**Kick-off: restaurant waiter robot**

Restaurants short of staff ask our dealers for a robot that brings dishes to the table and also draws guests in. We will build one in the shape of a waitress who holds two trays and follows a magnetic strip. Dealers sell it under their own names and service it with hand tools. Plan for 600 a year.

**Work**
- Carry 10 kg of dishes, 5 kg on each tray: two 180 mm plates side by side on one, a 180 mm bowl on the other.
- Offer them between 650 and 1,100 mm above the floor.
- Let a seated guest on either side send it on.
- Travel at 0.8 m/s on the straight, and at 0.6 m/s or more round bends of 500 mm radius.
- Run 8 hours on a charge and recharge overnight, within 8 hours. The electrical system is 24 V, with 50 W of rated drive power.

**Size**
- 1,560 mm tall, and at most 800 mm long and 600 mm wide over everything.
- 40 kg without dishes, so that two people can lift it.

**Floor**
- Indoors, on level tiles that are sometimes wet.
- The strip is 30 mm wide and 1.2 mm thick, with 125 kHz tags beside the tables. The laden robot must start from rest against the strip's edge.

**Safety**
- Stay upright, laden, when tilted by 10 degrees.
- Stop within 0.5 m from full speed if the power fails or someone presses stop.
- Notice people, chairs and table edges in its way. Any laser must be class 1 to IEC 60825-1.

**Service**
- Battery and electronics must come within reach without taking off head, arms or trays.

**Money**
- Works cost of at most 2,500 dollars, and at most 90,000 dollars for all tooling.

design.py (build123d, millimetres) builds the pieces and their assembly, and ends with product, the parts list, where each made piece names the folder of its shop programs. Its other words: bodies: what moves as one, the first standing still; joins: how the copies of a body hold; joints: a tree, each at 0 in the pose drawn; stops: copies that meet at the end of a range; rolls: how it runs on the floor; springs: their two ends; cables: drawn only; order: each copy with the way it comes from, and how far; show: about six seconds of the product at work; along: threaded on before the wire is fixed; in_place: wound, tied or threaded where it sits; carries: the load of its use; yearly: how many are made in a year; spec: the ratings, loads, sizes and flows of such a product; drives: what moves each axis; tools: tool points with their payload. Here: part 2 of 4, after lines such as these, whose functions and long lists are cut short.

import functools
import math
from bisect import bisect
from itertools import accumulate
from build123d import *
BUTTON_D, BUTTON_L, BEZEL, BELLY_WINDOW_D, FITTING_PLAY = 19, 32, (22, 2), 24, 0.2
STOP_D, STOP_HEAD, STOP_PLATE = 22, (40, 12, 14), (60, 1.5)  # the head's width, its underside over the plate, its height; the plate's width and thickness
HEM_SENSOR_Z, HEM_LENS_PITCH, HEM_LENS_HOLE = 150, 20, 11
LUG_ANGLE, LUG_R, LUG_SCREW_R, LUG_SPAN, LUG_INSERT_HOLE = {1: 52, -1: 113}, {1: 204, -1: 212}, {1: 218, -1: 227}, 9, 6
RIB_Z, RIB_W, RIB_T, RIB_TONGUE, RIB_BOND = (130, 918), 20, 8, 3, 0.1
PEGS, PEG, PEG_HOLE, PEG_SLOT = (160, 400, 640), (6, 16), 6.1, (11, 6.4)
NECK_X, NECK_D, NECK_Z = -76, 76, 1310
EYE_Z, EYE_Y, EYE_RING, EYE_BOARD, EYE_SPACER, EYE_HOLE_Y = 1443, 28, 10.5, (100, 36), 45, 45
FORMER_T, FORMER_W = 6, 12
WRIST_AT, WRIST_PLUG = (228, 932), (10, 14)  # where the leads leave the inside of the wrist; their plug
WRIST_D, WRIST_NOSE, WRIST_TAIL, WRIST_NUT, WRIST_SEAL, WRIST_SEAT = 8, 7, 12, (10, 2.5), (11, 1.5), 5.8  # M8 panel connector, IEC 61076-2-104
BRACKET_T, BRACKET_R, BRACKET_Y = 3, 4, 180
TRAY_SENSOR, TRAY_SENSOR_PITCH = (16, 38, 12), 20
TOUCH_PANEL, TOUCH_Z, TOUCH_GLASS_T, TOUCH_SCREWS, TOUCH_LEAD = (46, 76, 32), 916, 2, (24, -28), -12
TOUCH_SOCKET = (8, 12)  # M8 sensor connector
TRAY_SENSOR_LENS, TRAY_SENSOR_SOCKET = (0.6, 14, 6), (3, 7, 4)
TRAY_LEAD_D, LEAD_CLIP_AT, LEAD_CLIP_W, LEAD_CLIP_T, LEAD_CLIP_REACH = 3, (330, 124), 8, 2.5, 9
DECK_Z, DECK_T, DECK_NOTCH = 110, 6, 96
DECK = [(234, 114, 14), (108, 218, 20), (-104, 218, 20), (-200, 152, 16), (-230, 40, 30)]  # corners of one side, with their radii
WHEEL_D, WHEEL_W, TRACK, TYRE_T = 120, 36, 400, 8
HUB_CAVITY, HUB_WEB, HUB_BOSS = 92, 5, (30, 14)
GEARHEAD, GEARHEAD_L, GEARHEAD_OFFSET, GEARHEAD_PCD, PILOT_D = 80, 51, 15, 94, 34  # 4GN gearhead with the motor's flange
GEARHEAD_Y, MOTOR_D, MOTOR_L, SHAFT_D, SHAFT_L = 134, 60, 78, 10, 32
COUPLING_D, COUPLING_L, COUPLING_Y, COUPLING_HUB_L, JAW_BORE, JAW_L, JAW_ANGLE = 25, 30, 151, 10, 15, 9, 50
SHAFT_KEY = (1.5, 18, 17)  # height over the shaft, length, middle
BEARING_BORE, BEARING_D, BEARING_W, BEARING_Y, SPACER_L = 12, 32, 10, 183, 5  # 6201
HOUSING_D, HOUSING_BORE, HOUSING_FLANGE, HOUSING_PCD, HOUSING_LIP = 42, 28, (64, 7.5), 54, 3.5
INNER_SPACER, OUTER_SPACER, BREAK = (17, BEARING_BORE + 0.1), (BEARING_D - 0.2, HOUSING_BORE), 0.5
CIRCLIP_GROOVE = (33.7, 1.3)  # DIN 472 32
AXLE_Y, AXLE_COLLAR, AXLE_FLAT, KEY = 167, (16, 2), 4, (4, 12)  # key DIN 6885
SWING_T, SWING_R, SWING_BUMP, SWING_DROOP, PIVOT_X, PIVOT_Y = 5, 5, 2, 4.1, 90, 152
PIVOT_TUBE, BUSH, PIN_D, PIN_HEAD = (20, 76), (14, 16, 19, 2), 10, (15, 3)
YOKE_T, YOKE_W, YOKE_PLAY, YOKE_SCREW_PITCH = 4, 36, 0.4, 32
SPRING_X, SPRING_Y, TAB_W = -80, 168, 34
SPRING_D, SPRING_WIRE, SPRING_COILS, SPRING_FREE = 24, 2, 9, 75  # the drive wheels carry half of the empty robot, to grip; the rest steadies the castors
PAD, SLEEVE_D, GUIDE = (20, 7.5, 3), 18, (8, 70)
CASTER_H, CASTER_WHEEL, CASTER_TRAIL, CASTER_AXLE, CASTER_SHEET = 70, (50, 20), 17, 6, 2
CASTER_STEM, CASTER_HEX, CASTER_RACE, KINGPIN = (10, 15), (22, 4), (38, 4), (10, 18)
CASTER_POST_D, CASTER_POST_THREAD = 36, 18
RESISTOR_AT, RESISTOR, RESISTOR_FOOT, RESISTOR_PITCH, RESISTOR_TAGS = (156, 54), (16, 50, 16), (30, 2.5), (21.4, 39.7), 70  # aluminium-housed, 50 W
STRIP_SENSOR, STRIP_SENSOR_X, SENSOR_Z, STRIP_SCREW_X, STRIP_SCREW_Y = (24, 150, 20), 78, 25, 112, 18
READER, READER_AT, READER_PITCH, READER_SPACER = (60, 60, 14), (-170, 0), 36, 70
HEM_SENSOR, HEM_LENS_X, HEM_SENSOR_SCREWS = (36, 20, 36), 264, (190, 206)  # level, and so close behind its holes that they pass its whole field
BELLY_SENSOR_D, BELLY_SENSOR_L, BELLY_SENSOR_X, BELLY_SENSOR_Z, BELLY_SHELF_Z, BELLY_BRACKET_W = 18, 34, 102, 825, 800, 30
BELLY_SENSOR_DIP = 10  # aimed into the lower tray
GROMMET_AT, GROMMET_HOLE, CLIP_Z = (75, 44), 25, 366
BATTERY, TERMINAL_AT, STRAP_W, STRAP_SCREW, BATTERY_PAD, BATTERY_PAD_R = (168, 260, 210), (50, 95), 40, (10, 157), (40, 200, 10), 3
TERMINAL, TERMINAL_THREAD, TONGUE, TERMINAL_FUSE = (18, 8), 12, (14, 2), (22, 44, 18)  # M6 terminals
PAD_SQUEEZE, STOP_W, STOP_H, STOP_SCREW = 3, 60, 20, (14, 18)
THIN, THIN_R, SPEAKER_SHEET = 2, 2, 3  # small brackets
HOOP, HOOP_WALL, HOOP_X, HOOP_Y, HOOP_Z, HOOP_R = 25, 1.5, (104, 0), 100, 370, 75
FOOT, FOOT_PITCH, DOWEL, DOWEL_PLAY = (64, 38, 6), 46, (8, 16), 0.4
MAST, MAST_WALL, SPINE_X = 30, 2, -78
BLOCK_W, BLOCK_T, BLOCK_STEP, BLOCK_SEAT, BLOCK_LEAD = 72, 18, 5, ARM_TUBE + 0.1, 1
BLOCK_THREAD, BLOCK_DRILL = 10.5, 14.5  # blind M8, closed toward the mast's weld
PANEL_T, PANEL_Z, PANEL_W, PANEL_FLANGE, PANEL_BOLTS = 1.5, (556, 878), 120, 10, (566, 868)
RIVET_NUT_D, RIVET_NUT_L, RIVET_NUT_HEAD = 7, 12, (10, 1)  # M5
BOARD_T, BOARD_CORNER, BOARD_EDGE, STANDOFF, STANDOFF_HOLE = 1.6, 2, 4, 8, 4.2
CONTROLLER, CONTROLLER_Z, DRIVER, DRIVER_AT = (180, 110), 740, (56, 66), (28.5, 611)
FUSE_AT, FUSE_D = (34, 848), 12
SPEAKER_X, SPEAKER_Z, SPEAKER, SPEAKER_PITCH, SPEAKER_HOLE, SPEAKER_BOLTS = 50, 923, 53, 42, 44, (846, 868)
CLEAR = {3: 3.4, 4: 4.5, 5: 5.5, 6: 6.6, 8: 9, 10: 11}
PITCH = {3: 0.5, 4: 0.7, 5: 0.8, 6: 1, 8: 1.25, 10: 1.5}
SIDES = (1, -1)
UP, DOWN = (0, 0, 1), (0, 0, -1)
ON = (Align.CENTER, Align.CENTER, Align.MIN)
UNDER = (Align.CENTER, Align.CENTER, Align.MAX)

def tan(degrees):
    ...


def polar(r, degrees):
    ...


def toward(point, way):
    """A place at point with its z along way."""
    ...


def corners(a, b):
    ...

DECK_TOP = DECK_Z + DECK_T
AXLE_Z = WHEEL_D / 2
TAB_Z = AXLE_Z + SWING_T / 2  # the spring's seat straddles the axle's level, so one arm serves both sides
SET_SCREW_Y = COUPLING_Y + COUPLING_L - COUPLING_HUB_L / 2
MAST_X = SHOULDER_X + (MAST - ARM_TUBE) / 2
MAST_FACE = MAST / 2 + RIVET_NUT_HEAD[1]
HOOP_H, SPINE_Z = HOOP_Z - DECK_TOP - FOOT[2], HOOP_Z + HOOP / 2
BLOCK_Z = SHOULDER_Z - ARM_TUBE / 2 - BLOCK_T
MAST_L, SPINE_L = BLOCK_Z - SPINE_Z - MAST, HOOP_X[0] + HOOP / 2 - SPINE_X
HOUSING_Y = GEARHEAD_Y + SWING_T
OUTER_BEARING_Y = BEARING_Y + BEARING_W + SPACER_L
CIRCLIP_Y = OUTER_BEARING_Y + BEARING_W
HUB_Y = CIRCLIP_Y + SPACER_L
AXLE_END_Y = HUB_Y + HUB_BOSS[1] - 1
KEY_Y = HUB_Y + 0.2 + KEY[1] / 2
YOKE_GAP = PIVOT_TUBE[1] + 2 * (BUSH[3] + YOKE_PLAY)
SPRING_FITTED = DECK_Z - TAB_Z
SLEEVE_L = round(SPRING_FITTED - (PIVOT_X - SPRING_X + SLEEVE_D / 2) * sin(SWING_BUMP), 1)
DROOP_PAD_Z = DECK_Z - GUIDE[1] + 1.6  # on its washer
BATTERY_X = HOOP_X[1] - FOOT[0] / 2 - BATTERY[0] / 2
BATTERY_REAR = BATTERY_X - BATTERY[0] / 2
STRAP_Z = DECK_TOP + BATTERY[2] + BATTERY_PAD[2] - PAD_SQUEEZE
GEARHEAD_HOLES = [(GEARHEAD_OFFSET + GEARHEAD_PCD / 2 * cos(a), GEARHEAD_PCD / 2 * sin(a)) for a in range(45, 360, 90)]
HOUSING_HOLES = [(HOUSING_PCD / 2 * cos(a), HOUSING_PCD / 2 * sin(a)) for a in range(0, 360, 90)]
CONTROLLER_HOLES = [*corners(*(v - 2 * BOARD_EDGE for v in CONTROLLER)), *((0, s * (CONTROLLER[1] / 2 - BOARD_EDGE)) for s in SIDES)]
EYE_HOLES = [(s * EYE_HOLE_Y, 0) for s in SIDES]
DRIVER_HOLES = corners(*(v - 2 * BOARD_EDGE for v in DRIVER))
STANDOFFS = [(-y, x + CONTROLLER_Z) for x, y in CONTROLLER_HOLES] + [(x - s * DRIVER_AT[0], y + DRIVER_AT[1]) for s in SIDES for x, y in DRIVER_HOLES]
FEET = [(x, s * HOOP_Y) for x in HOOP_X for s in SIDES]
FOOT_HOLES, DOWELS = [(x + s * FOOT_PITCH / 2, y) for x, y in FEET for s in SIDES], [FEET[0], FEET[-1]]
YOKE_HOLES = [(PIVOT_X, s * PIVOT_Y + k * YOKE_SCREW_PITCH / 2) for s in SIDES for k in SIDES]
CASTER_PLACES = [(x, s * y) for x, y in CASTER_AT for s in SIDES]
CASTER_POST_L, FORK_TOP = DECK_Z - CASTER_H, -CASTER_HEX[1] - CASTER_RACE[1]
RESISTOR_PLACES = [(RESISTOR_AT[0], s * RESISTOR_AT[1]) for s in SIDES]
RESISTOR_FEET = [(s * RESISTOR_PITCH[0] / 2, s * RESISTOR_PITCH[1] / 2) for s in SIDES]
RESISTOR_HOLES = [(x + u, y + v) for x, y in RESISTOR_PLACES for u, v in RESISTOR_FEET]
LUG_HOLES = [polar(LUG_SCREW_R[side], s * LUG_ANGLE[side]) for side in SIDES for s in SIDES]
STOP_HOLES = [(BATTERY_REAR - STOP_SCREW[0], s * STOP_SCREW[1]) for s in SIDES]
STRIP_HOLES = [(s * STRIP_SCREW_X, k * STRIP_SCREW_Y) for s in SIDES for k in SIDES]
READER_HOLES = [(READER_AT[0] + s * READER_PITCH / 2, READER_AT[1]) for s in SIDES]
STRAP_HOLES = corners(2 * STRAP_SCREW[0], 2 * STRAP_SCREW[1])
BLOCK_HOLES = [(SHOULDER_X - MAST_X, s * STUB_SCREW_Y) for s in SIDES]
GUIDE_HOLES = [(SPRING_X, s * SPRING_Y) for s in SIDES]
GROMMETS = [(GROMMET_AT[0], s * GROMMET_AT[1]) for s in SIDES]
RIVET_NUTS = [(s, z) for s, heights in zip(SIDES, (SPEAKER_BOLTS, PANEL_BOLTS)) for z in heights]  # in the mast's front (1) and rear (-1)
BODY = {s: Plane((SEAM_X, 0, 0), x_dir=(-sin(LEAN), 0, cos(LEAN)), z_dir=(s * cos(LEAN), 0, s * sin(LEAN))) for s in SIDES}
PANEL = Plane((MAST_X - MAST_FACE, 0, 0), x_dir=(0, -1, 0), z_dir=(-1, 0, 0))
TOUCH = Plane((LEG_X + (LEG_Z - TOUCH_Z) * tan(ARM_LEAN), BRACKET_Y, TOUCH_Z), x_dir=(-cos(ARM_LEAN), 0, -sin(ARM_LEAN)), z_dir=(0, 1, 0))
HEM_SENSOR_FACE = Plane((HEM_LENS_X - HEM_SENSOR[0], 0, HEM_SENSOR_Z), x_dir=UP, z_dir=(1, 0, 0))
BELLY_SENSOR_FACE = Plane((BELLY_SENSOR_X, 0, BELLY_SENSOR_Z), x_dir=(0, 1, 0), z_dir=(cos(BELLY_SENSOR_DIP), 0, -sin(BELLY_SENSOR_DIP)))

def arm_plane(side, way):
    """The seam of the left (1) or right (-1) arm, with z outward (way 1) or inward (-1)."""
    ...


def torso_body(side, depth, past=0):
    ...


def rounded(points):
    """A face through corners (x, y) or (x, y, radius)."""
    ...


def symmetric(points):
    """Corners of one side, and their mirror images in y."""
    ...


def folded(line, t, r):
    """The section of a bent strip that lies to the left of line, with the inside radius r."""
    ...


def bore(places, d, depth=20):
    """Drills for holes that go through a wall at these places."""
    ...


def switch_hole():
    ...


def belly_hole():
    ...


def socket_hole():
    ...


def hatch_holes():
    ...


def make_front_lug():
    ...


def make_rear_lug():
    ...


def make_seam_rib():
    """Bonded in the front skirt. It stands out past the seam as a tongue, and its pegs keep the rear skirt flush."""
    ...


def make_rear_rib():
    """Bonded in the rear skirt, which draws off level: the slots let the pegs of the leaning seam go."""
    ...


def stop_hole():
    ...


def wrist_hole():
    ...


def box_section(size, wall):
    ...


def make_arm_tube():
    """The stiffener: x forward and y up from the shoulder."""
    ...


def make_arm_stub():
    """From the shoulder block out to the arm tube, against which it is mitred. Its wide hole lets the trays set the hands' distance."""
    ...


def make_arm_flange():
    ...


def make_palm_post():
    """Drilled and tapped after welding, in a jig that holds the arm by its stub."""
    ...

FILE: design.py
# ---------------------------------------------------------------- Deck and frame
def deck_threads():
    return {
        3: RESISTOR_HOLES,
        4: [(x, 0) for x in HEM_SENSOR_SCREWS] + STRIP_HOLES + READER_HOLES + STOP_HOLES,
        5: YOKE_HOLES + [(x + BATTERY_X, y) for x, y in STRAP_HOLES],
        6: GUIDE_HOLES + FOOT_HOLES,
    }


def make_deck():
    with BuildPart() as deck:
        with BuildSketch():
            add(rounded(symmetric(DECK)))
            with Locations([(0, s * (TRACK / 2 + WHEEL_W / 2)) for s in SIDES]):
                RectangleRounded(DECK_NOTCH, 2 * WHEEL_W + 10, 6, mode=Mode.SUBTRACT)
            for d, places in [*deck_threads().items(), (DOWEL[0], DOWELS), (CLEAR[5], LUG_HOLES), (CLEAR[CASTER_STEM[0]], CASTER_PLACES), (GROMMET_HOLE, GROMMETS)]:
                with Locations(places):
                    Circle(d / 2, mode=Mode.SUBTRACT)
        extrude(amount=DECK_T)
    return deck.part


def make_caster_post():
    """Screwed under the deck; a castor's stem goes into its lower end."""
    d = CASTER_STEM[0]
    with BuildPart() as post:
        add(ring(CASTER_POST_D, d - PITCH[d], CASTER_POST_L, BREAK))
        with Locations(Pos(0, 0, CASTER_POST_L), FLIP):
            Hole(d / 2, CASTER_POST_THREAD)
    return post.part


def make_strip_bracket():
    """Hangs a strip sensor under the deck; the slots set its height. Aluminium, so as not to bend the field."""
    web = STRIP_SENSOR_X - THIN
    with BuildPart() as bracket:
        extrude(Plane.XZ * folded([(STRIP_SCREW_X + 9, DECK_Z), (web, DECK_Z), (web, SENSOR_Z)], THIN, THIN_R), amount=STRIP_SCREW_Y + 10, both=True)
        add(bore([Pos(STRIP_SCREW_X, s * STRIP_SCREW_Y, DECK_Z) for s in SIDES], CLEAR[4]), mode=Mode.SUBTRACT)
        with BuildSketch(Plane.YZ.offset(web)):
            with Locations([(s * STRIP_SCREW_Y, SENSOR_Z + STRIP_SENSOR[2] / 2 + 2) for s in SIDES]):
                SlotCenterToCenter(8, CLEAR[4], rotation=90)
        extrude(amount=THIN, mode=Mode.SUBTRACT)
    return bracket.part


def make_hem_sensor_bracket():
    top = HEM_SENSOR_FACE.origin + HEM_SENSOR_FACE.x_dir * (HEM_SENSOR[2] / 2)
    with BuildPart() as bracket:
        extrude(Plane.XZ * folded([(HEM_SENSOR_SCREWS[0] - 8, DECK_TOP), (top.X, DECK_TOP), (top.X, top.Z)], THIN, THIN_R), amount=12, both=True)
        add(bore([Pos(x, 0, DECK_TOP) for x in HEM_SENSOR_SCREWS] + [HEM_SENSOR_FACE.location * Pos(s * HEM_LENS_PITCH / 2, 0) for s in SIDES], CLEAR[4], 8), mode=Mode.SUBTRACT)
    return bracket.part


def make_battery_strap():
    inside, end, high = BATTERY[1] / 2 + 1, STRAP_SCREW[1] + 10, STRAP_Z - DECK_TOP
    with BuildPart() as strap:
        extrude(Plane.YZ * folded([(-end, 0), (-inside, 0), (-inside, high), (inside, high), (inside, 0), (end, 0)], THIN, THIN_R), amount=STRAP_W / 2, both=True)
        add(bore([Pos(p) for p in STRAP_HOLES], CLEAR[5]), mode=Mode.SUBTRACT)
    return strap.part


def make_battery_stop():
    """Pushes the battery forward against the frame's rear feet; the slots take up its length."""
    with BuildPart() as stop:
        extrude(Plane.XZ * folded([(STOP_HOLES[0][0] - 10, DECK_TOP), (BATTERY_REAR, DECK_TOP), (BATTERY_REAR, DECK_TOP + STOP_H)], THIN, THIN_R), amount=STOP_W / 2, both=True)
        with BuildSketch(Plane.XY.offset(DECK_TOP)):
            with Locations(STOP_HOLES):
                SlotCenterToCenter(6, CLEAR[4])
        extrude(amount=THIN, mode=Mode.SUBTRACT)
    return stop.part


def make_battery_pad():
    with BuildPart() as pad:
        with BuildSketch():
            RectangleRounded(*BATTERY_PAD[:2], BATTERY_PAD_R)
        extrude(amount=BATTERY_PAD[2])
    return pad.part


def make_foot():
    with BuildPart() as foot:
        with BuildSketch():
            RectangleRounded(*FOOT[:2], 5)
            Circle((DOWEL[0] + DOWEL_PLAY) / 2, mode=Mode.SUBTRACT)  # vents the hoop, and goes over a pin of welding jig and deck
            with Locations([(s * FOOT_PITCH / 2, 0) for s in SIDES]):
                Circle(CLEAR[6] / 2, mode=Mode.SUBTRACT)
        extrude(amount=FOOT[2])
    return foot.part


def make_hoop():
    with BuildPart() as hoop:
        with BuildLine(Plane.YZ) as path:
            FilletPolyline((-HOOP_Y, 0), (-HOOP_Y, HOOP_H), (HOOP_Y, HOOP_H), (HOOP_Y, 0), radius=HOOP_R)
        sweep(Pos(0, -HOOP_Y) * box_section(HOOP, HOOP_WALL), path.line)
    return hoop.part


def make_spine():
    with BuildPart() as spine:
        extrude(box_section(MAST, MAST_WALL), amount=SPINE_L)
    return spine.part


def mast_holes():
    return [toward((s * MAST / 2, 0, z - SPINE_Z - MAST), (s, 0, 0)) for s, z in RIVET_NUTS]


def make_mast():
    with BuildPart() as mast:
        extrude(box_section(MAST, MAST_WALL), amount=MAST_L)
        with Locations(mast_holes()):
            Hole(RIVET_NUT_D / 2, 2 * MAST_WALL)
    return mast.part


def make_shoulder_block():
    """Both arms' stubs lie on it against the step, one screw each."""
    with BuildPart() as block:
        Box(MAST, BLOCK_W, BLOCK_T + BLOCK_STEP, align=ON)
        with Locations((-MAST / 2, 0, BLOCK_T)):
            Box(BLOCK_SEAT, BLOCK_W, BLOCK_STEP, align=(Align.MIN, Align.CENTER, Align.MIN), mode=Mode.SUBTRACT)
        chamfer(block.edges().group_by(Axis.Z)[-1].sort_by(Axis.X)[0], BLOCK_LEAD)
        with Locations([(x, y, BLOCK_T) for x, y in BLOCK_HOLES]):
            Hole(8 / 2, BLOCK_THREAD)
            Hole(6.8 / 2, BLOCK_DRILL)
    return block.part


def make_board_panel():
    """A shallow channel on the mast. It is wired before the shell goes on; its fuse and the top rows of sockets face the hatch."""
    half, (bottom, top) = PANEL_W / 2, PANEL_Z
    with BuildPart() as panel:
        extrude(Plane.XZ.offset(-top) * folded([(half, PANEL_T - PANEL_FLANGE), (half, PANEL_T), (-half, PANEL_T), (-half, PANEL_T - PANEL_FLANGE)], PANEL_T, PANEL_T), amount=top - bottom, dir=(0, -1, 0))
        for d, places in [(CLEAR[5], [(0, z) for z in PANEL_BOLTS]), (STANDOFF_HOLE, STANDOFFS), (FUSE_D + 0.2, [FUSE_AT])]:
            with Locations(places):
                Hole(d / 2)
    return panel.part


def make_speaker_bracket():
    back, shelf, top = MAST_X + MAST_FACE, SPEAKER_Z - SPEAKER / 2 - 12, SPEAKER_Z + SPEAKER / 2
    with BuildPart() as bracket:
        extrude(Plane.XZ * folded([(SPEAKER_X - SPEAKER_SHEET, top), (SPEAKER_X - SPEAKER_SHEET, shelf), (back, shelf), (back, SPEAKER_BOLTS[0] - 10)], SPEAKER_SHEET, SPEAKER_SHEET), amount=SPEAKER / 2, both=True)
        with Locations([toward((back, 0, z), (1, 0, 0)) for z in SPEAKER_BOLTS]):
            Hole(CLEAR[5] / 2)
        with Locations(Plane.YZ.offset(SPEAKER_X) * Pos(0, SPEAKER_Z)):
            Hole(SPEAKER_HOLE / 2)
            with Locations(corners(SPEAKER_PITCH, SPEAKER_PITCH)):
                Hole(3 / 2)
    return bracket.part


def make_belly_sensor_bracket():
    """Lies on the speaker's bracket, under the same screws, and aims the belly sensor through its window into the lower tray."""
    back, top = MAST_X + MAST_FACE + SPEAKER_SHEET, BELLY_SENSOR_FACE.from_local_coords((0, BELLY_SENSOR_D / 2 + 4))
    knee = top.X - (top.Z - BELLY_SHELF_Z) * tan(BELLY_SENSOR_DIP)
    with BuildPart() as bracket:
        extrude(Plane.XZ * folded([(back, SPEAKER_BOLTS[1] + 8), (back, BELLY_SHELF_Z), (knee, BELLY_SHELF_Z), (top.X, top.Z)], THIN, THIN_R), amount=BELLY_BRACKET_W / 2, both=True)
        add(bore([toward((back, 0, z), (1, 0, 0)) for z in SPEAKER_BOLTS], CLEAR[5]) + bore([BELLY_SENSOR], BELLY_SENSOR_D + 2 * FITTING_PLAY), mode=Mode.SUBTRACT)
    return bracket.part


# ---------------------------------------------------------------- Drive unit. Round pieces stand along z, outward.
def ring(outside, inside, length, edge=0):
    with BuildPart() as part:
        Cylinder(outside / 2, length, align=ON)
        Hole(inside / 2)
        if edge:
            chamfer(part.edges().filter_by(GeomType.CIRCLE).group_by(SortBy.RADIUS)[-1], edge)
    return part.part


def turned(profile):
    """A piece revolved from (diameter, z) corners."""
    with BuildPart() as part:
        with BuildSketch(Plane.XZ):
            Polygon(*[(d / 2, z) for d, z in profile], align=None)
        revolve(axis=Axis.Z)
    return part.part


def make_swing_arm():
    """Carries gearhead and bearing housing on its two faces; the bent tab is the spring's seat. Origin on the axle, at the gearhead's face; y is down on the left side."""
    half, tab_top = GEARHEAD / 2 + 2, AXLE_Z - TAB_Z
    root, x0, x1 = tab_top + SWING_T + SWING_R, SPRING_X - TAB_W / 2, SPRING_X + TAB_W / 2
    outline = [(x0, root), (x1, root), (x1, root + 6, 3), (-36, root + 6, 5), (-36, -half, 8), (58, -half, 12), (PIVOT_X + 17, -14, 12), (PIVOT_X + 17, 14, 12), (58, half, 12), (-30, half, 20), (x0, 32, 8)]
    reach = SPRING_Y - GEARHEAD_Y
    with BuildPart() as arm:
        with BuildSketch():
            add(rounded(outline))
            for d, places in [(PILOT_D + 0.2, [(0, 0)]), (PIVOT_TUBE[0] + 0.2, [(PIVOT_X, 0)]), (CLEAR[5], GEARHEAD_HOLES), (4, HOUSING_HOLES)]:
                with Locations(places):
                    Circle(d / 2, mode=Mode.SUBTRACT)
        extrude(amount=SWING_T)
        extrude(Plane.YZ.offset(x0) * folded([(tab_top, reach + TAB_W / 2), (tab_top, 0), (root + 2, 0)], SWING_T, SWING_R), amount=TAB_W)
        add(bore([toward((SPRING_X, tab_top, reach), (0, 1, 0))], 11), mode=Mode.SUBTRACT)
    return arm.part


def make_pivot_tube():
    return ring(PIVOT_TUBE[0], BUSH[0], PIVOT_TUBE[1], BREAK)


def make_yoke():
    half, drop = YOKE_GAP / 2 + YOKE_T, DECK_Z - AXLE_Z
    with BuildPart() as yoke:
        extrude(Plane.YZ * folded([(half, -YOKE_W / 2), (half, drop), (-half, drop), (-half, -YOKE_W / 2)], YOKE_T, YOKE_T), amount=YOKE_W / 2, both=True)
        fillet(yoke.edges().filter_by(Axis.Y).group_by(Axis.Z)[0], 12)
        with Locations(Plane.XZ):
            Hole(PIN_D / 2)
        with Locations([(0, s * YOKE_SCREW_PITCH / 2) for s in SIDES]):
            Hole(CLEAR[5] / 2)
    return yoke.part


PIN_GRIP = YOKE_GAP + 2 * YOKE_T + 0.6
PIN_SHANK, PIN_TIP, PIN_GROOVE = PIN_D - 0.05, -PIN_GRIP - 4, (8, 1.05)  # groove for DIN 6799 8
PIN_PROFILE = [(PIN_SHANK - 2 * BREAK, PIN_TIP), (PIN_SHANK, PIN_TIP + BREAK), (PIN_SHANK, 0), (PIN_HEAD[0], 0), PIN_HEAD]


def make_pivot_pin():
    with BuildPart() as pin:
        add(turned([(0, PIN_TIP), *PIN_PROFILE, (0, PIN_HEAD[1])]))
        with Locations((0, 0, -PIN_GRIP - PIN_GROOVE[1])):
            add(ring(PIN_D, *PIN_GROOVE), mode=Mode.SUBTRACT)
    return pin.part


HOUSING_L, SEAT_Z, GROOVE_Z = CIRCLIP_Y + HOUSING_LIP - HOUSING_Y, BEARING_Y - HOUSING_Y, CIRCLIP_Y - HOUSING_Y
PILOT_L = 2
# Corners (diameter, z), each from its end face inward
HOUSING_PILOT = [(PILOT_D - 2 * BREAK, -PILOT_L), (PILOT_D, BREAK - PILOT_L), (PILOT_D, 0), (HOUSING_FLANGE[0], 0), HOUSING_FLANGE]
HOUSING_NOSE = [(HOUSING_D - 2 * BREAK, HOUSING_L), (HOUSING_D, HOUSING_L - BREAK), (HOUSING_D, HOUSING_FLANGE[1])]
SEAT_D, JOURNAL_D, HUB_SEAT_D = BEARING_D - 0.005, BEARING_BORE + 0.005, BEARING_BORE - 0.02  # K7, k5, f7
HOUSING_SEAT = [(BEARING_D + 2 * BREAK, HOUSING_L), (SEAT_D, HOUSING_L - BREAK), (SEAT_D, SEAT_Z), (HOUSING_BORE, SEAT_Z), (HOUSING_BORE, -PILOT_L)]


def make_bearing_housing():
    with BuildPart() as housing:  # seat for two 6201 bearings
        add(turned(HOUSING_PILOT + HOUSING_NOSE[::-1] + HOUSING_SEAT))
        with Locations((0, 0, GROOVE_Z)):
            Cylinder(CIRCLIP_GROOVE[0] / 2, CIRCLIP_GROOVE[1], align=ON, mode=Mode.SUBTRACT)
        with Locations(HOUSING_HOLES):
            Hole(CLEAR[4] / 2)
    return housing.part


AXLE_L, AXLE_SHOULDER, JOURNAL_END = AXLE_END_Y - AXLE_Y, BEARING_Y - AXLE_Y, CIRCLIP_Y - AXLE_Y
AXLE_THREAD, AXLE_DRILL, KEYSEAT_FLOOR, FLAT_W = 15, 19, 3.5, 6

AXLE_STUB = [(SHAFT_D - 2 * BREAK, 0), (SHAFT_D, BREAK), (SHAFT_D, AXLE_SHOULDER - AXLE_COLLAR[1]), (AXLE_COLLAR[0], AXLE_SHOULDER - AXLE_COLLAR[1])]
AXLE_SEAT = [(BEARING_BORE - 2 * BREAK, AXLE_L), (HUB_SEAT_D, AXLE_L - BREAK), (HUB_SEAT_D, JOURNAL_END), (JOURNAL_D, JOURNAL_END), (JOURNAL_D, AXLE_SHOULDER), (AXLE_COLLAR[0], AXLE_SHOULDER)]


def make_axle():
    with BuildPart() as axle:
        add(turned([(0, 0), *AXLE_STUB, *AXLE_SEAT[::-1], (0, AXLE_L)]))
        with Locations((0, 0, AXLE_L)):
            Hole(5 / 2, AXLE_THREAD)
            Hole(4.2 / 2, AXLE_DRILL)
        with BuildSketch(Plane.YZ.offset(KEYSEAT_FLOOR)):  # keyseat for the wheel
            with Locations((0, KEY_Y - AXLE_Y)):
                SlotOverall(KEY[1], KEY[0], rotation=90)
        extrude(amount=KEY[0], mode=Mode.SUBTRACT)
        with Locations((AXLE_FLAT, 0, SET_SCREW_Y - AXLE_Y)):  # flat for the coupling's set screw
            Box(2, SHAFT_D, FLAT_W, align=(Align.MIN, Align.CENTER, Align.CENTER), mode=Mode.SUBTRACT)
    return axle.part


def make_inner_spacer():
    return ring(*INNER_SPACER, SPACER_L)


def make_outer_spacer():
    return ring(*OUTER_SPACER, SPACER_L)


HUB_D, HUB_BORE, HUB_RIM, KEYWAY_TO = WHEEL_D - 2 * TYRE_T, BEARING_BORE, HUB_WEB - WHEEL_W, 7.8
HUB_FACE = [(HUB_BOSS[0] - 2, HUB_BOSS[1]), (HUB_BOSS[0], HUB_BOSS[1] - 1), (HUB_BOSS[0], HUB_WEB), (HUB_D, HUB_WEB)]


def make_wheel_hub():
    """Dished over the bearing housing; z = 0 is the face that bears on the spacer."""
    with BuildPart() as hub:
        add(turned([(HUB_BORE, 0), (HUB_CAVITY, 0), (HUB_CAVITY, HUB_RIM), (HUB_D, HUB_RIM), *HUB_FACE[::-1], (HUB_BORE, HUB_BOSS[1])]))
        Box(KEYWAY_TO, KEY[0], HUB_BOSS[1], align=(Align.MIN, Align.CENTER, Align.MIN), mode=Mode.SUBTRACT)
    return hub.part


def make_tyre():
    with BuildPart() as tyre:
        Cylinder(WHEEL_D / 2, WHEEL_W)
        fillet(tyre.edges().filter_by(GeomType.CIRCLE), 5)
        Hole(HUB_D / 2)
    return tyre.part


def make_spring():
    return ring(SPRING_D, SPRING_D - 2 * SPRING_WIRE, SPRING_FITTED)


def make_bump_sleeve():
    return ring(SLEEVE_D, CLEAR[GUIDE[0]], SLEEVE_L)


def make_rubber_pad():
    return ring(*PAD)


# ---------------------------------------------------------------- Boards
def board(size, holes):
    with BuildPart() as card:
        with BuildSketch():
            RectangleRounded(*size, BOARD_CORNER)
            with Locations(holes):
                Circle(3.2 / 2, mode=Mode.SUBTRACT)
        extrude(amount=BOARD_T)
    return card.part


def make_controller_board():
    return board(CONTROLLER, CONTROLLER_HOLES)


def make_driver_board():
    return board(DRIVER, DRIVER_HOLES)


def make_eye_board():
    return board(EYE_BOARD, EYE_HOLES)


# ---------------------------------------------------------------- Bought units
def make_gearmotor():
    """z = 0 is the gearhead's face, with the output shaft on the axis."""
    with BuildPart() as case:
        with BuildSketch():
            with Locations((GEARHEAD_OFFSET, 0)):
                RectangleRounded(GEARHEAD, GEARHEAD, 5)
        extrude(amount=-GEARHEAD_L)
        with Locations((GEARHEAD_OFFSET, 0, -GEARHEAD_L)):
            Cylinder(MOTOR_D / 2, MOTOR_L, align=UNDER)
        chamfer(case.edges().sort_by(Axis.Z)[0], 3)
        with Locations(GEARHEAD_HOLES):
            Hole(5 / 2, 14)
        Cylinder(PILOT_D / 2, 2.5, align=ON)
        Hole(SHAFT_D / 2 + 0.03, 20)
    return case.part


def make_gearmotor_shaft():
    with BuildPart() as shaft:
        add(turned([(0, -19.9), (SHAFT_D, -19.9), (SHAFT_D, SHAFT_L - 0.5), (SHAFT_D - 1, SHAFT_L), (0, SHAFT_L)]))
        with Locations((-SHAFT_D / 2, 0, SHAFT_KEY[2])):
            Box(2 * SHAFT_KEY[0], KEY[0], SHAFT_KEY[1])
    return shaft.part


def petals(count, angle, start, inside):
    """Sectors of the coupling's face."""
    with BuildSketch() as face:
        with PolarLocations(0, count, start):
            Polygon(polar(1, 0), polar(1, -angle / 2), polar(COUPLING_D, -angle / 2), polar(COUPLING_D, angle / 2), polar(1, angle / 2), align=None)
        Circle(COUPLING_D / 2, mode=Mode.INTERSECT)
        Circle(inside / 2, mode=Mode.SUBTRACT)
    return face.sketch


def coupling_hub(jaws_at):
    """Half of a jaw coupling, with its set screw toward x."""
    with BuildPart() as hub:
        add(ring(COUPLING_D, SHAFT_D + 0.02, COUPLING_HUB_L))
        extrude(Pos(0, 0, COUPLING_HUB_L) * petals(2, JAW_ANGLE, jaws_at, JAW_BORE), amount=JAW_L, dir=UP)
        with Locations(toward((COUPLING_D / 2, 0, COUPLING_HUB_L / 2), (1, 0, 0))):
            Hole(4 / 2, COUPLING_D / 2)
    return hub.part


def make_coupling():
    return coupling_hub(90)


def make_motor_hub():
    with BuildPart() as hub:
        add(coupling_hub(0))
        Box(SHAFT_D / 2 + SHAFT_KEY[0] + 0.3, KEY[0] + 0.04, COUPLING_HUB_L, align=(Align.MIN, Align.CENTER, Align.MIN), mode=Mode.SUBTRACT)
    return hub.part


def make_spider():
    with BuildPart() as spider:  # as thick as over its spacing pips
        with BuildSketch():
            add(petals(4, 90 - JAW_ANGLE, 45, SHAFT_D))
            Circle(JAW_BORE / 2 - 0.1)
            Circle(SHAFT_D / 2 + 0.25, mode=Mode.SUBTRACT)
        extrude(amount=COUPLING_L - 2 * COUPLING_HUB_L)
    return spider.part


def make_key():
    with BuildPart() as key:
        with BuildSketch(Plane.YZ):
            SlotOverall(KEY[1], KEY[0], rotation=90)
        extrude(amount=KEY[0])
    return key.part


def make_circlip():
    with BuildPart() as clip:
        add(ring(CIRCLIP_GROOVE[0], 27.5, 1.2))
        Box(BEARING_D, 6, 3, align=(Align.MIN, Align.CENTER, Align.CENTER), mode=Mode.SUBTRACT)
    return clip.part


def make_bush():
    d, long, flange, thick = BUSH
    return turned([(PIN_D, thick - long), (d, thick - long), (d, 0), (flange, 0), (flange, thick), (PIN_D, thick)])


def make_caster_plate():
    """The top race with its stem and kingpin; z = 0 is the face against the post."""
    under = FORK_TOP - CASTER_RACE[1] - 0.1
    with BuildPart() as plate:
        with BuildSketch():
            RegularPolygon(CASTER_HEX[0] / 2, 6, major_radius=False)
        extrude(amount=-CASTER_HEX[1])
        Cylinder(CASTER_STEM[0] / 2, CASTER_STEM[1], align=ON)
        add(turned([(0, -CASTER_HEX[1]), (CASTER_RACE[0], -CASTER_HEX[1]), (CASTER_RACE[0], FORK_TOP), (KINGPIN[0], FORK_TOP), (KINGPIN[0], under), (KINGPIN[1], under), (KINGPIN[1], under - CASTER_SHEET), (0, under - CASTER_SHEET)]))
    return plate.part


def make_caster_fork():
    (x, z), inside, root = (-CASTER_TRAIL, CASTER_WHEEL[0] / 2 - CASTER_H), CASTER_WHEEL[1] / 2 + 2, FORK_TOP - CASTER_SHEET
    cheek = rounded([(14, root), (-14, root), (x - 10, z - 8, 6), (x + 7, z - 8, 6)])
    with BuildPart() as fork:
        with Locations((0, 0, FORK_TOP - 0.05)):
            Cylinder(CASTER_RACE[0] / 2 + CASTER_SHEET, CASTER_RACE[1], align=UNDER)
            Hole((KINGPIN[0] + 0.1) / 2)
        for s in SIDES:
            extrude(Plane.XZ.offset(s * inside) * cheek, amount=CASTER_SHEET * s)
        with Locations(Plane.XZ * Pos(x, z)):
            Cylinder(CASTER_AXLE / 2, 2 * (inside + 2 * CASTER_SHEET))
    return fork.part


def make_caster_wheel():
    with BuildPart() as wheel:
        Cylinder(CASTER_WHEEL[0] / 2, CASTER_WHEEL[1])
        fillet(wheel.edges().filter_by(GeomType.CIRCLE), 5)
        Cylinder(7, CASTER_WHEEL[1] + 3.6)
        Hole((CASTER_AXLE + 0.1) / 2)
    return wheel.part


def make_brake_resistor():
    """It lies along y, with a solder tag at each end."""
    with BuildPart() as resistor:
        Box(*RESISTOR, align=ON)
        chamfer(resistor.edges().filter_by(Axis.Y).group_by(Axis.Z)[-1], 3)
        Box(RESISTOR_FOOT[0], RESISTOR[1], RESISTOR_FOOT[1], align=ON)
        with Locations(Plane.XZ * Pos(0, RESISTOR[2] / 2)):
            Cylinder(1.2, RESISTOR_TAGS)
        with Locations(RESISTOR_FEET):
            Hole(CLEAR[3] / 2)
    return resistor.part


def unit(size, holes=(), d=4, depth=8, edge=2):
    """A cased unit on z = 0, with tapped holes in that face."""
    with BuildPart() as case:
        with BuildSketch():
            RectangleRounded(*size[:2], edge)
        extrude(amount=size[2])
        for x, y in holes:
            with Locations((x, y)):
                Hole(d / 2, depth)
    return case.part


def make_battery():
    with BuildPart() as battery:
        add(unit(BATTERY, edge=8))
        with Locations([(TERMINAL_AT[0], s * TERMINAL_AT[1], BATTERY[2] + TERMINAL[1]) for s in SIDES]):
            Cylinder(TERMINAL[0] / 2, TERMINAL[1], align=UNDER)
            Hole(6 / 2, TERMINAL_THREAD)
    return battery.part


def terminal_end(size):
    """A tongue that is screwed onto a terminal, and the body that it runs into along y."""
    wide, thick = TONGUE
    with BuildPart() as end:
        Cylinder(wide / 2, thick, align=ON)
        Box(wide, wide, thick, align=(Align.CENTER, Align.MIN, Align.MIN))
        with Locations((0, wide, size[2] / 6)):
            Box(*size, align=(Align.CENTER, Align.MIN, Align.CENTER))
        Hole(CLEAR[6] / 2)
    return end.part


def make_touch_case():
    with BuildPart() as case:
        add(unit((*TOUCH_PANEL[:2], TOUCH_PANEL[2] - TOUCH_GLASS_T), [(0, y) for y in TOUCH_SCREWS], edge=3))
        with Locations((0, TOUCH_LEAD)):
            Cylinder(TOUCH_SOCKET[0] / 2, TOUCH_SOCKET[1], align=UNDER)
    return case.part


def make_reader_spacer():
    """Its stud goes up into the deck."""
    with BuildPart() as spacer:
        with BuildSketch():
            RegularPolygon(8 / 2, 6, major_radius=False)
        extrude(amount=READER_SPACER)
        Cylinder(4 / 2, READER[2], align=ON, mode=Mode.SUBTRACT)
        with Locations((0, 0, READER_SPACER)):
            Cylinder(4 / 2, DECK_T, align=ON)
    return spacer.part


def make_hem_sensor():
    with BuildPart() as sensor:
        add(unit((HEM_SENSOR[2], HEM_SENSOR[1], HEM_SENSOR[0] - 3), [(s * HEM_LENS_PITCH / 2, 0) for s in SIDES]))
        with Locations([(s * HEM_LENS_PITCH / 2, 0, HEM_SENSOR[0] - 3) for s in SIDES]):
            Cylinder(6, 3, align=ON)
    return sensor.part


def make_tray_sensor():
    """Its lens looks along x; its lead plugs into its back."""
    with BuildPart() as sensor:
        add(unit(TRAY_SENSOR, [(0, s * TRAY_SENSOR_PITCH / 2) for s in SIDES], 3, 7, 1))
        for s, (deep, wide, high) in zip(SIDES, (TRAY_SENSOR_LENS, TRAY_SENSOR_SOCKET)):
            with Locations((s * TRAY_SENSOR[0] / 2, 0, TRAY_SENSOR[2] / 2)):
                Box(2 * deep, wide, high, mode=Mode.SUBTRACT)
    return sensor.part


def make_speaker():
    with BuildPart() as speaker:
        add(unit((SPEAKER, SPEAKER, 3), corners(SPEAKER_PITCH, SPEAKER_PITCH), CLEAR[3], 3, 5))
        add(turned([(0, -22), (32, -22), (32, -12), (SPEAKER_HOLE - 1, -2), (SPEAKER_HOLE - 1, 0), (0, 0)]))
        add(turned([(0, -6), (16, -6), (SPEAKER_HOLE - 2, 3), (0, 3)]), mode=Mode.SUBTRACT)
    return speaker.part


def fitting(d, long, head, high, face):
    """A threaded panel fitting: bezel on z = 0, body below."""
    return turned([(0, -long), (d, -long), (d, 0), (head, 0), (head, high / 2), (head - 2, high), (face, high), (face, high - 0.6), (face - 2, high - 0.6), (face - 2, high), (0, high)])


def make_stop_button():
    """An emergency stop, whose mushroom head latches under a flat palm; z = 0 is the face on its yellow plate."""
    (head, under, high), rim, long = STOP_HEAD, STOP_D + 6, BUTTON_L + STOP_PLATE[1]
    with BuildPart() as button:
        add(turned([(0, -long), (STOP_D, -long), (STOP_D, 0), (rim, 0), (rim, under), (head, under), (head, under + high), (0, under + high)]))
        fillet(button.edges().filter_by(GeomType.CIRCLE).sort_by(Axis.Z)[-1], 4)
    return button.part


def make_wrist_socket():
    """Put through the wall from inside, so that its flange takes a pull; z = 0 is the arm's skin."""
    flange, under = WRIST_SEAL[0], -WRIST_SEAT - 2
    return turned([(0, -WRIST_TAIL), (WRIST_D - 1, -WRIST_TAIL), (WRIST_D - 1, under), (flange, under), (flange, -WRIST_SEAT), (WRIST_D, -WRIST_SEAT), (WRIST_D, WRIST_NOSE), (0, WRIST_NOSE)])


def make_wrist_plug():
    """z = 0 is the face against the socket's nose."""
    (d, long), grip = WRIST_PLUG, WRIST_D / 2
    return turned([(0, 0), (WRIST_D, 0), (WRIST_D, -grip), (d, -grip), (d, 3), (2 * TRAY_LEAD_D + 1, long - grip), (0, long - grip)])


def make_lead_clip():
    """A P-clip, with its screw on the origin and its eye toward x."""
    r = (TRAY_LEAD_D + LEAD_CLIP_T) / 2
    with BuildPart() as clip:
        Cylinder(LEAD_CLIP_W / 2, LEAD_CLIP_T, align=ON)
        Box(LEAD_CLIP_REACH, LEAD_CLIP_W, LEAD_CLIP_T, align=(Align.MIN, Align.CENTER, Align.MIN))
        with Locations(Plane.XZ * Pos(LEAD_CLIP_REACH, r)):
            Cylinder(r, LEAD_CLIP_W)
            Hole(TRAY_LEAD_D / 2)
        Hole(CLEAR[3] / 2)
    return clip.part


def make_grommet():
    return turned([(20, -2), (GROMMET_HOLE, -2), (27, -0.5), (27, 0), (GROMMET_HOLE, 0), (GROMMET_HOLE, DECK_T), (30, DECK_T), (30, DECK_T + 2), (20, DECK_T + 2)])


def make_cable_clip():
    """Its foot, toward x, sticks to the front hoop."""
    with BuildPart() as clip:
        Cylinder(11.5, 12)
        Box(HOOP_X[0] - HOOP / 2 - GROMMET_AT[0], 12, 12, align=(Align.MIN, Align.CENTER, Align.CENTER))
        Hole(20 / 2)
    return clip.part


def make_scarf():
    """A kerchief over the shoulders, wound twice round the neck and knotted in front."""
    r, cuts = NECK_D / 2 + 3, {1: [(1236, 0, 25), (1274, 72, 12), (1330, 72)], -1: [(1270, 0, 60), (1276, 70, 8), (1330, 70)]}
    with BuildPart() as scarf:
        for side, over, under in ((1, 6, 0.1), (-1, 5, 0.15)):
            drape = (torso_body(side, -over, 2) & Solid.extrude(Pos(0, 0, -5) * rounded(symmetric(cuts[side])), (0, 0, 200))) - torso_body(side, -under, 3)
            add(BODY[side].location * drape)
        with Locations((NECK_X, 0, NECK_Z)):
            add(turned([(2 * r - 1, -15), (2 * r + 16, -15), (2 * r + 18, -7), (2 * r + 10, 0), (2 * r + 13, 9), (2 * r + 5, 20), (2 * r - 1, 20)]))
        knot = Vector(NECK_X + r + 13, 0, NECK_Z - 9)
        with Locations(knot):
            Sphere(11)
        for s in SIDES:
            with Locations(toward(knot, (0.75, s * 0.4, -0.55))):
                Cone(4, 8, 40, align=ON)
        with Locations((NECK_X, 0, NECK_Z)):
            Cylinder(r - 0.5, 80, mode=Mode.SUBTRACT)
    return scarf.part


def dish(profile, wall):
    """Crockery, from its outside (diameter, z) upward."""
    return turned([(0, 0), *profile, *((d - 2 * wall, max(z + wall * (k > 0), 2 * wall)) for k, (d, z) in enumerate(profile[:0:-1])), (0, 2 * wall)])


# ---------------------------------------------------------------- Fasteners
def screw(d, length, head, key):
    """From the corners (diameter, z) of its head; with a hexagon socket of that key."""
    with BuildPart() as part:
        add(turned([(0, -length), (d, -length), *head, (0, head[-1][1])]))
        with BuildSketch(Plane.XY.offset(head[-1][1])):
            RegularPolygon(key / 2, 6, major_radius=False)
        extrude(amount=-0.3 * d, mode=Mode.SUBTRACT)
    return part.part


KEYS = {3: 2, 4: 2.5, 5: 3, 6: 4, 8: 5}


def cap_screw(d, length):
    head, key = {3: (5.5, 2.5), 4: (7, 3), 5: (8.5, 4), 6: (10, 5), 10: (16, 8)}[d]
    return screw(d, length, [(d, 0), (head, 0), (head, 0.9 * d), (0.9 * head, d)], key)


def button_screw(d, length):
    return screw(d, length, [(d, 0), (1.9 * d, 0), (1.9 * d, 0.08 * d), (1.6 * d, 0.3 * d), (0.8 * d, 0.55 * d)], KEYS[d])


def countersunk_screw(d, length):
    return screw(d, length, [(d, -0.62 * d), (2.24 * d, 0)], KEYS[d])


def nut(d, flats, high):
    with BuildPart() as part:
        with BuildSketch():
            RegularPolygon(flats / 2, 6, major_radius=False)
            Circle(d / 2, mode=Mode.SUBTRACT)
        extrude(amount=high)
    return part.part


def dowel_pin(d, length):
    return turned([(0, 0), (d - 1.6, 0), (d, 0.8), (d, length - 0.8), (d - 1.6, length), (0, length)])


def make_e_clip():
    with BuildPart() as clip:
        add(ring(16, 8, 1))
        Box(16, 6.8, 3, align=(Align.MIN, Align.CENTER, Align.CENTER), mode=Mode.SUBTRACT)
    return clip.part


# ---------------------------------------------------------------- Places
def drive(side, y, x=0, across=0):
    """A place in the left (1) or right (-1) drive unit, with z outward. The right unit is the left one turned over, so both arms trail."""
    return Pos(0, side * y, AXLE_Z) * Rot(-90 * side, 0, 0) * Pos(x, across)


def touch(side):
    return Plane((TOUCH.origin.X, side * BRACKET_Y, TOUCH_Z), x_dir=TOUCH.x_dir * side, z_dir=(0, side, 0)).location


def wrist(side):
    """On the inside of the left (1) or right (-1) wrist, with z outward."""
    left = Plane(arm_plane(1, -1).location * wrist_hole())
    return toward(*((v.X, side * v.Y, v.Z) for v in (left.origin, left.z_dir)))


def rib_place(s, side):
    """Of a rib in the front (1) or rear (-1) half; the second of each pair is the first turned over."""
    return BODY[s].location * Pos(0, 0, s * (side * RIB_T / 2 - RIB_TONGUE) - RIB_T / 2)


def on_ribs(s, at, behind):
    """Behind the face in which a pair of ribs meet, with z rearward."""
    return BODY[-1].location * Pos(at[0], -s * at[1], RIB_TONGUE + behind)


def on_panel(at, z=0):
    return PANEL.location * Pos(*at, PANEL_T + z)


FLIP = Rot(180, 0, 0)
HALF_TURNS = [Rot(0, 0, 0), Rot(0, 0, 180)]
EYE = Plane((NECK_X + FORMER_T / 2 + EYE_SPACER, 0, EYE_Z), x_dir=(0, 1, 0), z_dir=(1, 0, 0)).location
SPEAKER_PLACE = Plane.YZ.offset(SPEAKER_X).location * Pos(0, SPEAKER_Z)
STRIP = Plane.YZ.offset(STRIP_SENSOR_X).location * Pos(0, SENSOR_Z + STRIP_SENSOR[2] / 2)
HEM_SENSOR_PLACE, BELLY_SENSOR = HEM_SENSOR_FACE.location, BELLY_SENSOR_FACE.location
MAIN_SWITCH, BELLY_WINDOW, STOP_BUTTON, CHARGE = (BODY[side].location * place for side, place in ((1, switch_hole()), (1, belly_hole()), (-1, stop_hole()), (-1, socket_hole())))
CONTROLLER_PLACE = on_panel((0, CONTROLLER_Z), STANDOFF - PANEL_T) * Rot(0, 0, 90)
DRIVER_PLACE = {s: on_panel((-s * DRIVER_AT[0], DRIVER_AT[1]), STANDOFF - PANEL_T) for s in SIDES}
LUG_PLACES = [Pos(0, 0, DECK_TOP), Pos(0, 0, DECK_TOP + RIB_T) * FLIP]
PIN_HEAD_Y = PIVOT_Y - YOKE_GAP / 2 - YOKE_T
READER_TOP = DECK_Z - READER_SPACER
# On the battery's minus (1) and plus (-1), with y toward its middle
TERMINALS = {s: Pos(BATTERY_X + TERMINAL_AT[0], s * TERMINAL_AT[1], DECK_TOP + BATTERY[2] + TERMINAL[1]) * Rot(0, 0, 90 + 90 * s) for s in SIDES}
RING_LUG = (6, 12, 6)
WASHER_T, TRAY_WASHER = 1.5, (9, 3.2, 0.8)  # rubber seal under a fitting's nut; DIN 9021 M3
STUB_SCREW_L = 30 - 1.6  # under its captive washer

if __name__ == "__main__":
    hatch_screws = [BODY[-1].location * place for place in hatch_holes()]
    foot, hoop, yoke, swing_arm, pivot_tube, pivot_pin = make_foot(), make_hoop(), make_yoke(), make_swing_arm(), make_pivot_tube(), make_pivot_pin()
    housing, axle, inner_spacer, outer_spacer, hub, tyre = make_bearing_housing(), make_axle(), make_inner_spacer(), make_outer_spacer(), make_wheel_hub(), make_tyre()
    spring, sleeve, pad, strip_bracket, rib, front_lug, rear_lug = make_spring(), make_bump_sleeve(), make_rubber_pad(), make_strip_bracket(), make_seam_rib(), make_front_lug(), make_rear_lug()
    arm_tube, stub, flange, post, driver = make_arm_tube(), make_arm_stub(), make_arm_flange(), make_palm_post(), make_driver_board()
    gearmotor, shaft, coupling, key, circlip, bush = make_gearmotor(), make_gearmotor_shaft(), make_coupling(), make_key(), make_circlip(), make_bush()
    caster_plate, caster_fork, caster_wheel, grommet, cable_clip, e_clip = make_caster_plate(), make_caster_fork(), make_caster_wheel(), make_grommet(), make_cable_clip(), make_e_clip()
    inner_ring, outer_ring = ring(18.4, BEARING_BORE, BEARING_W), ring(BEARING_D, 18.5, BEARING_W, 0.3)
    strip_sensor = unit((STRIP_SENSOR[1], STRIP_SENSOR[2], STRIP_SENSOR[0]), [(s * STRIP_SCREW_Y, 0) for s in SIDES])
    tray_sensor, lead_clip, rear_rib, caster_post, brake_resistor = make_tray_sensor(), make_lead_clip(), make_rear_rib(), make_caster_post(), make_brake_resistor()
    wrist_socket, wrist_seal, wrist_nut, wrist_plug = make_wrist_socket(), ring(WRIST_SEAL[0], WRIST_D, WRIST_SEAL[1]), nut(WRIST_D, *WRIST_NUT), make_wrist_plug()
    touch_case, motor_hub, spider = make_touch_case(), make_motor_hub(), make_spider()
    touch_glass = unit((*TOUCH_PANEL[:2], TOUCH_GLASS_T), edge=3)
    plate = dish([(100, 0), (104, 4), (134, 14), (160, 27), (196, 36)], 3)
    bowl = dish([(80, 0), (84, 10), (116, 28), (134, 54), (138, 80), (144, 92)], 4)
    m3x6, m3x8, m3x12, m4x6, m4x8, m4x12 = (cap_screw(*size) for size in ((3, 6), (3, 8), (3, 12), (4, 6), (4, 8), (4, 12)))
    m5x8, m5x10, m5x12, m5x16, m6x12, m10x20 = (cap_screw(*size) for size in ((5, 8), (5, 10), (5, 12), (5, 16), (6, 12), (10, 20)))
    stub_screw = screw(8, STUB_SCREW_L, [(8, 0), (16, 0), (16, 1.6), (13, 1.6), (13, 8.8), (11.7, 9.6)], 6)
    guide_bolt = screw(6, GUIDE[1] + 11, [(6, -GUIDE[1]), (GUIDE[0] - 0.03, -GUIDE[1]), (GUIDE[0] - 0.03, 0), (13, 0), (13, 5.5)], 4)
    b3x5, b3x8, b4x8, b5x16 = (button_screw(*size) for size in ((3, 5), (3, 8), (4, 8), (5, 16)))
    c3x8, c4x16 = countersunk_screw(3, 8), countersunk_screw(4, 16)
    set_screw, hub_screw = (turned([(0, -long), (3.1, -long), (4, 0.5 - long), (4, 0), (0, 0)]) for long in (8, 6))
    neck_screw = screw(2.9, 13, [(2.9, 0), (5.5, 0), (5.5, 1.4), (3.6, 2.4)], 1.5)
    button_nut, lug_insert = nut(BUTTON_D, 22, 3), turned([(5, -RIB_T), (LUG_INSERT_HOLE, -RIB_T), (LUG_INSERT_HOLE, 0), (5, 0)])
    rivet_nut = turned([(5, -RIVET_NUT_L), (RIVET_NUT_D, -RIVET_NUT_L), (RIVET_NUT_D, 0), (RIVET_NUT_HEAD[0], 0), RIVET_NUT_HEAD, (5, RIVET_NUT_HEAD[1])])
    tray_washer, m8_washer, wheel_washer, button_seal = ring(*TRAY_WASHER), ring(16, 8.4, 1.6), ring(18, 5.5, 2), ring(24, BUTTON_D, WASHER_T)
    insert, standoff = turned([(4, -4), (5, -4), (5, 0), (4, 0)]), ring(STANDOFF_HOLE, 3, STANDOFF)
    dowel, peg = dowel_pin(*DOWEL), dowel_pin(*PEG)
    reader_spacer, eye_spacer = make_reader_spacer(), nut(3, 5.5, EYE_SPACER)
    assembly = Compound(children=[
        Pos(0, 0, DECK_Z) * make_deck(),  # Deck-1
        *[Pos(*at, DECK_Z) * grommet for at in GROMMETS],  # Grommet
        *[Pos(PIVOT_X, s * PIVOT_Y, AXLE_Z) * yoke for s in SIDES],  # Yoke
        *[Pos(*at, DECK_Z - YOKE_T) * FLIP * m5x10 for at in YOKE_HOLES],  # Yoke screw
        *[drive(s, PIN_HEAD_Y, PIVOT_X) * FLIP * pivot_pin for s in SIDES],  # Pivot pin
        *[drive(s, PIN_HEAD_Y + PIN_GRIP + 0.02, PIVOT_X) * Rot(0, 0, -90 * s) * e_clip for s in SIDES],  # E-clip
        *[drive(s, GEARHEAD_Y) * swing_arm for s in SIDES],  # Swing arm
        *[drive(s, PIVOT_Y - PIVOT_TUBE[1] / 2, PIVOT_X) * pivot_tube for s in SIDES],  # Pivot tube
        *[drive(s, PIVOT_Y, PIVOT_X) * end * Pos(0, 0, PIVOT_TUBE[1] / 2) * bush for s in SIDES for end in (Pos(), FLIP)],  # Pivot bush
        *[drive(s, GEARHEAD_Y) * gearmotor for s in SIDES],  # Gearmotor
        *[drive(s, GEARHEAD_Y) * shaft for s in SIDES],  # Gearmotor shaft
        *[drive(s, HOUSING_Y, *at) * m5x16 for s in SIDES for at in GEARHEAD_HOLES],  # Gearmotor screw
        *[drive(s, HOUSING_Y) * housing for s in SIDES],  # Bearing housing
        *[drive(s, HOUSING_Y + HOUSING_FLANGE[1], *at) * m4x12 for s in SIDES for at in HOUSING_HOLES],  # Housing screw
        *[drive(s, y) * outer_ring for s in SIDES for y in (BEARING_Y, OUTER_BEARING_Y)],  # Bearing outer ring
        *[drive(s, y) * inner_ring for s in SIDES for y in (BEARING_Y, OUTER_BEARING_Y)],  # Bearing inner ring
        *[drive(s, BEARING_Y + BEARING_W) * outer_spacer for s in SIDES],  # Outer spacer
        *[drive(s, y + BEARING_W) * inner_spacer for s in SIDES for y in (BEARING_Y, OUTER_BEARING_Y)],  # Inner spacer
        *[drive(s, CIRCLIP_Y + 0.05) * circlip for s in SIDES],  # Circlip
        *[drive(s, AXLE_Y) * axle for s in SIDES],  # Axle
        *[drive(s, COUPLING_Y) * HALF_TURNS[1] * motor_hub for s in SIDES],  # Motor hub
        *[drive(s, COUPLING_Y + COUPLING_HUB_L / 2, -SHAFT_D / 2 - SHAFT_KEY[0] - 6) * Rot(0, -90, 0) * hub_screw for s in SIDES],  # Hub set screw
        *[drive(s, COUPLING_Y + COUPLING_HUB_L) * spider for s in SIDES],  # Coupling spider
        *[drive(s, COUPLING_Y + COUPLING_L) * FLIP * coupling for s in SIDES],  # Coupling
        *[drive(s, SET_SCREW_Y, AXLE_FLAT + 8) * Rot(0, 90, 0) * set_screw for s in SIDES],  # Set screw
        *[drive(s, KEY_Y, KEYSEAT_FLOOR) * key for s in SIDES],  # Wheel key
        *[drive(s, HUB_Y) * hub for s in SIDES],  # Wheel hub
        *[drive(s, TRACK / 2) * tyre for s in SIDES],  # Tyre
        *[drive(s, HUB_Y + HUB_BOSS[1]) * wheel_washer for s in SIDES],  # Wheel washer
        *[drive(s, HUB_Y + HUB_BOSS[1] + 2) * m5x16 for s in SIDES],  # Wheel screw
        *[Pos(*at, TAB_Z) * spring for at in GUIDE_HOLES],  # Spring
        *[Pos(*at, DECK_Z - SLEEVE_L) * sleeve for at in GUIDE_HOLES],  # Bump sleeve
        *[Pos(*at, DECK_Z - GUIDE[1]) * FLIP * guide_bolt for at in GUIDE_HOLES],  # Guide bolt

        *[Pos(*at, DROOP_PAD_Z) * pad for at in GUIDE_HOLES],  # Rubber pad
        *[Pos(*at, DROOP_PAD_Z) * FLIP * m8_washer for at in GUIDE_HOLES],  # Guide washer
        *[Pos(*at, CASTER_H) * caster_post for at in CASTER_PLACES],  # Caster post
        *[Pos(*at, CASTER_H) * caster_plate for at in CASTER_PLACES],  # Caster plate
        *[Pos(*at, CASTER_H) * caster_fork for at in CASTER_PLACES],  # Caster fork
        *[Pos(x - CASTER_TRAIL, y, CASTER_WHEEL[0] / 2) * Rot(90, 0, 0) * caster_wheel for x, y in CASTER_PLACES],  # Caster wheel
        *[Pos(*at, DECK_TOP) * m10x20 for at in CASTER_PLACES],  # Caster bolt
        *[Pos(*at, DECK_TOP) * brake_resistor for at in RESISTOR_PLACES],  # Brake resistor
        *[Pos(*at, DECK_TOP + RESISTOR_FOOT[1]) * m3x8 for at in RESISTOR_HOLES],  # Resistor screw
        *[turn * strip_bracket for turn in HALF_TURNS],  # Strip sensor bracket
        *[Pos(*at, DECK_Z - THIN) * FLIP * m4x6 for at in STRIP_HOLES],  # Strip bracket screw
        *[turn * STRIP * strip_sensor for turn in HALF_TURNS],  # Strip sensor
        *[turn * STRIP * Pos(s * STRIP_SCREW_Y, 0, -THIN) * FLIP * m4x8 for turn in HALF_TURNS for s in SIDES],  # Strip sensor screw
        Pos(*READER_AT, READER_TOP - READER[2]) * unit(READER, [(s * READER_PITCH / 2, 0) for s in SIDES], CLEAR[4], READER[2], 5),  # Tag reader-1
        *[Pos(*at, READER_TOP) * reader_spacer for at in READER_HOLES],  # Reader spacer
        *[Pos(*at, READER_TOP - READER[2]) * FLIP * cap_screw(4, 25) for at in READER_HOLES],  # Reader screw
        Location() * make_hem_sensor_bracket(),  # Hem sensor bracket-1
        HEM_SENSOR_PLACE * make_hem_sensor(),  # Hem sensor-1
        *[HEM_SENSOR_PLACE * Pos(s * HEM_LENS_PITCH / 2, 0, -THIN) * FLIP * m4x8 for s in SIDES],  # Hem sensor screw
        *[Pos(x, 0, DECK_TOP + THIN) * m4x6 for x in HEM_SENSOR_SCREWS],  # Sensor bracket screw
        Pos(BATTERY_X, 0, DECK_TOP) * make_battery(),  # Battery-1
        TERMINALS[-1] * terminal_end(TERMINAL_FUSE),  # Terminal fuse-1
        TERMINALS[1] * terminal_end(RING_LUG),  # Ring lug-1
        *[TERMINALS[s] * Pos(0, 0, TONGUE[1]) * m6x12 for s in SIDES],  # Terminal screw
        Location() * make_battery_stop(),  # Battery stop-1
        *[Pos(*at, DECK_TOP + THIN) * m4x8 for at in STOP_HOLES],  # Battery stop screw
        Pos(BATTERY_X, 0, STRAP_Z - BATTERY_PAD[2]) * make_battery_pad(),  # Battery pad-1
        Pos(BATTERY_X, 0, DECK_TOP) * make_battery_strap(),  # Battery strap-1
        *[Pos(x + BATTERY_X, y, DECK_TOP + THIN) * m5x8 for x, y in STRAP_HOLES],  # Strap screw
        *[Pos(*at, DECK_TOP) * foot for at in FEET],  # Foot
        *[Pos(*at, DECK_Z) * dowel for at in DOWELS],  # Dowel
        *[Pos(*at, DECK_TOP + FOOT[2]) * m6x12 for at in FOOT_HOLES],  # Foot screw
        *[Pos(x, 0, DECK_TOP + FOOT[2]) * hoop for x in HOOP_X],  # Hoop
        *[Pos(*at, CLIP_Z) * cable_clip for at in GROMMETS],  # Cable clip
        Pos(SPINE_X, 0, SPINE_Z + MAST / 2) * Rot(0, 90, 0) * make_spine(),  # Spine-1
        Pos(MAST_X, 0, SPINE_Z + MAST) * make_mast(),  # Mast-1
        *[toward((MAST_X + s * MAST / 2, 0, z), (s, 0, 0)) * rivet_nut for s, z in RIVET_NUTS],  # Rivet nut
        Pos(MAST_X, 0, BLOCK_Z) * make_shoulder_block(),  # Shoulder block-1
        PANEL.location * make_board_panel(),  # Board panel-1
        *[on_panel(at, -PANEL_T) * standoff for at in STANDOFFS],  # Standoff
        CONTROLLER_PLACE * make_controller_board(),  # Controller board-1
        *[DRIVER_PLACE[s] * driver for s in SIDES],  # Driver board
        *[on_panel(at, STANDOFF - PANEL_T + BOARD_T) * m3x6 for at in STANDOFFS],  # Board screw
        on_panel(FUSE_AT) * fitting(FUSE_D, 28, 15, 9, 11),  # Fuse holder-1
        on_panel(FUSE_AT, -PANEL_T) * FLIP * nut(FUSE_D, 14, 3),  # Fuse holder nut-1
        *[on_panel((0, z)) * m5x12 for z in PANEL_BOLTS],  # Panel screw
        Location() * make_speaker_bracket(),  # Speaker bracket-1
        Location() * make_belly_sensor_bracket(),  # Belly sensor bracket-1
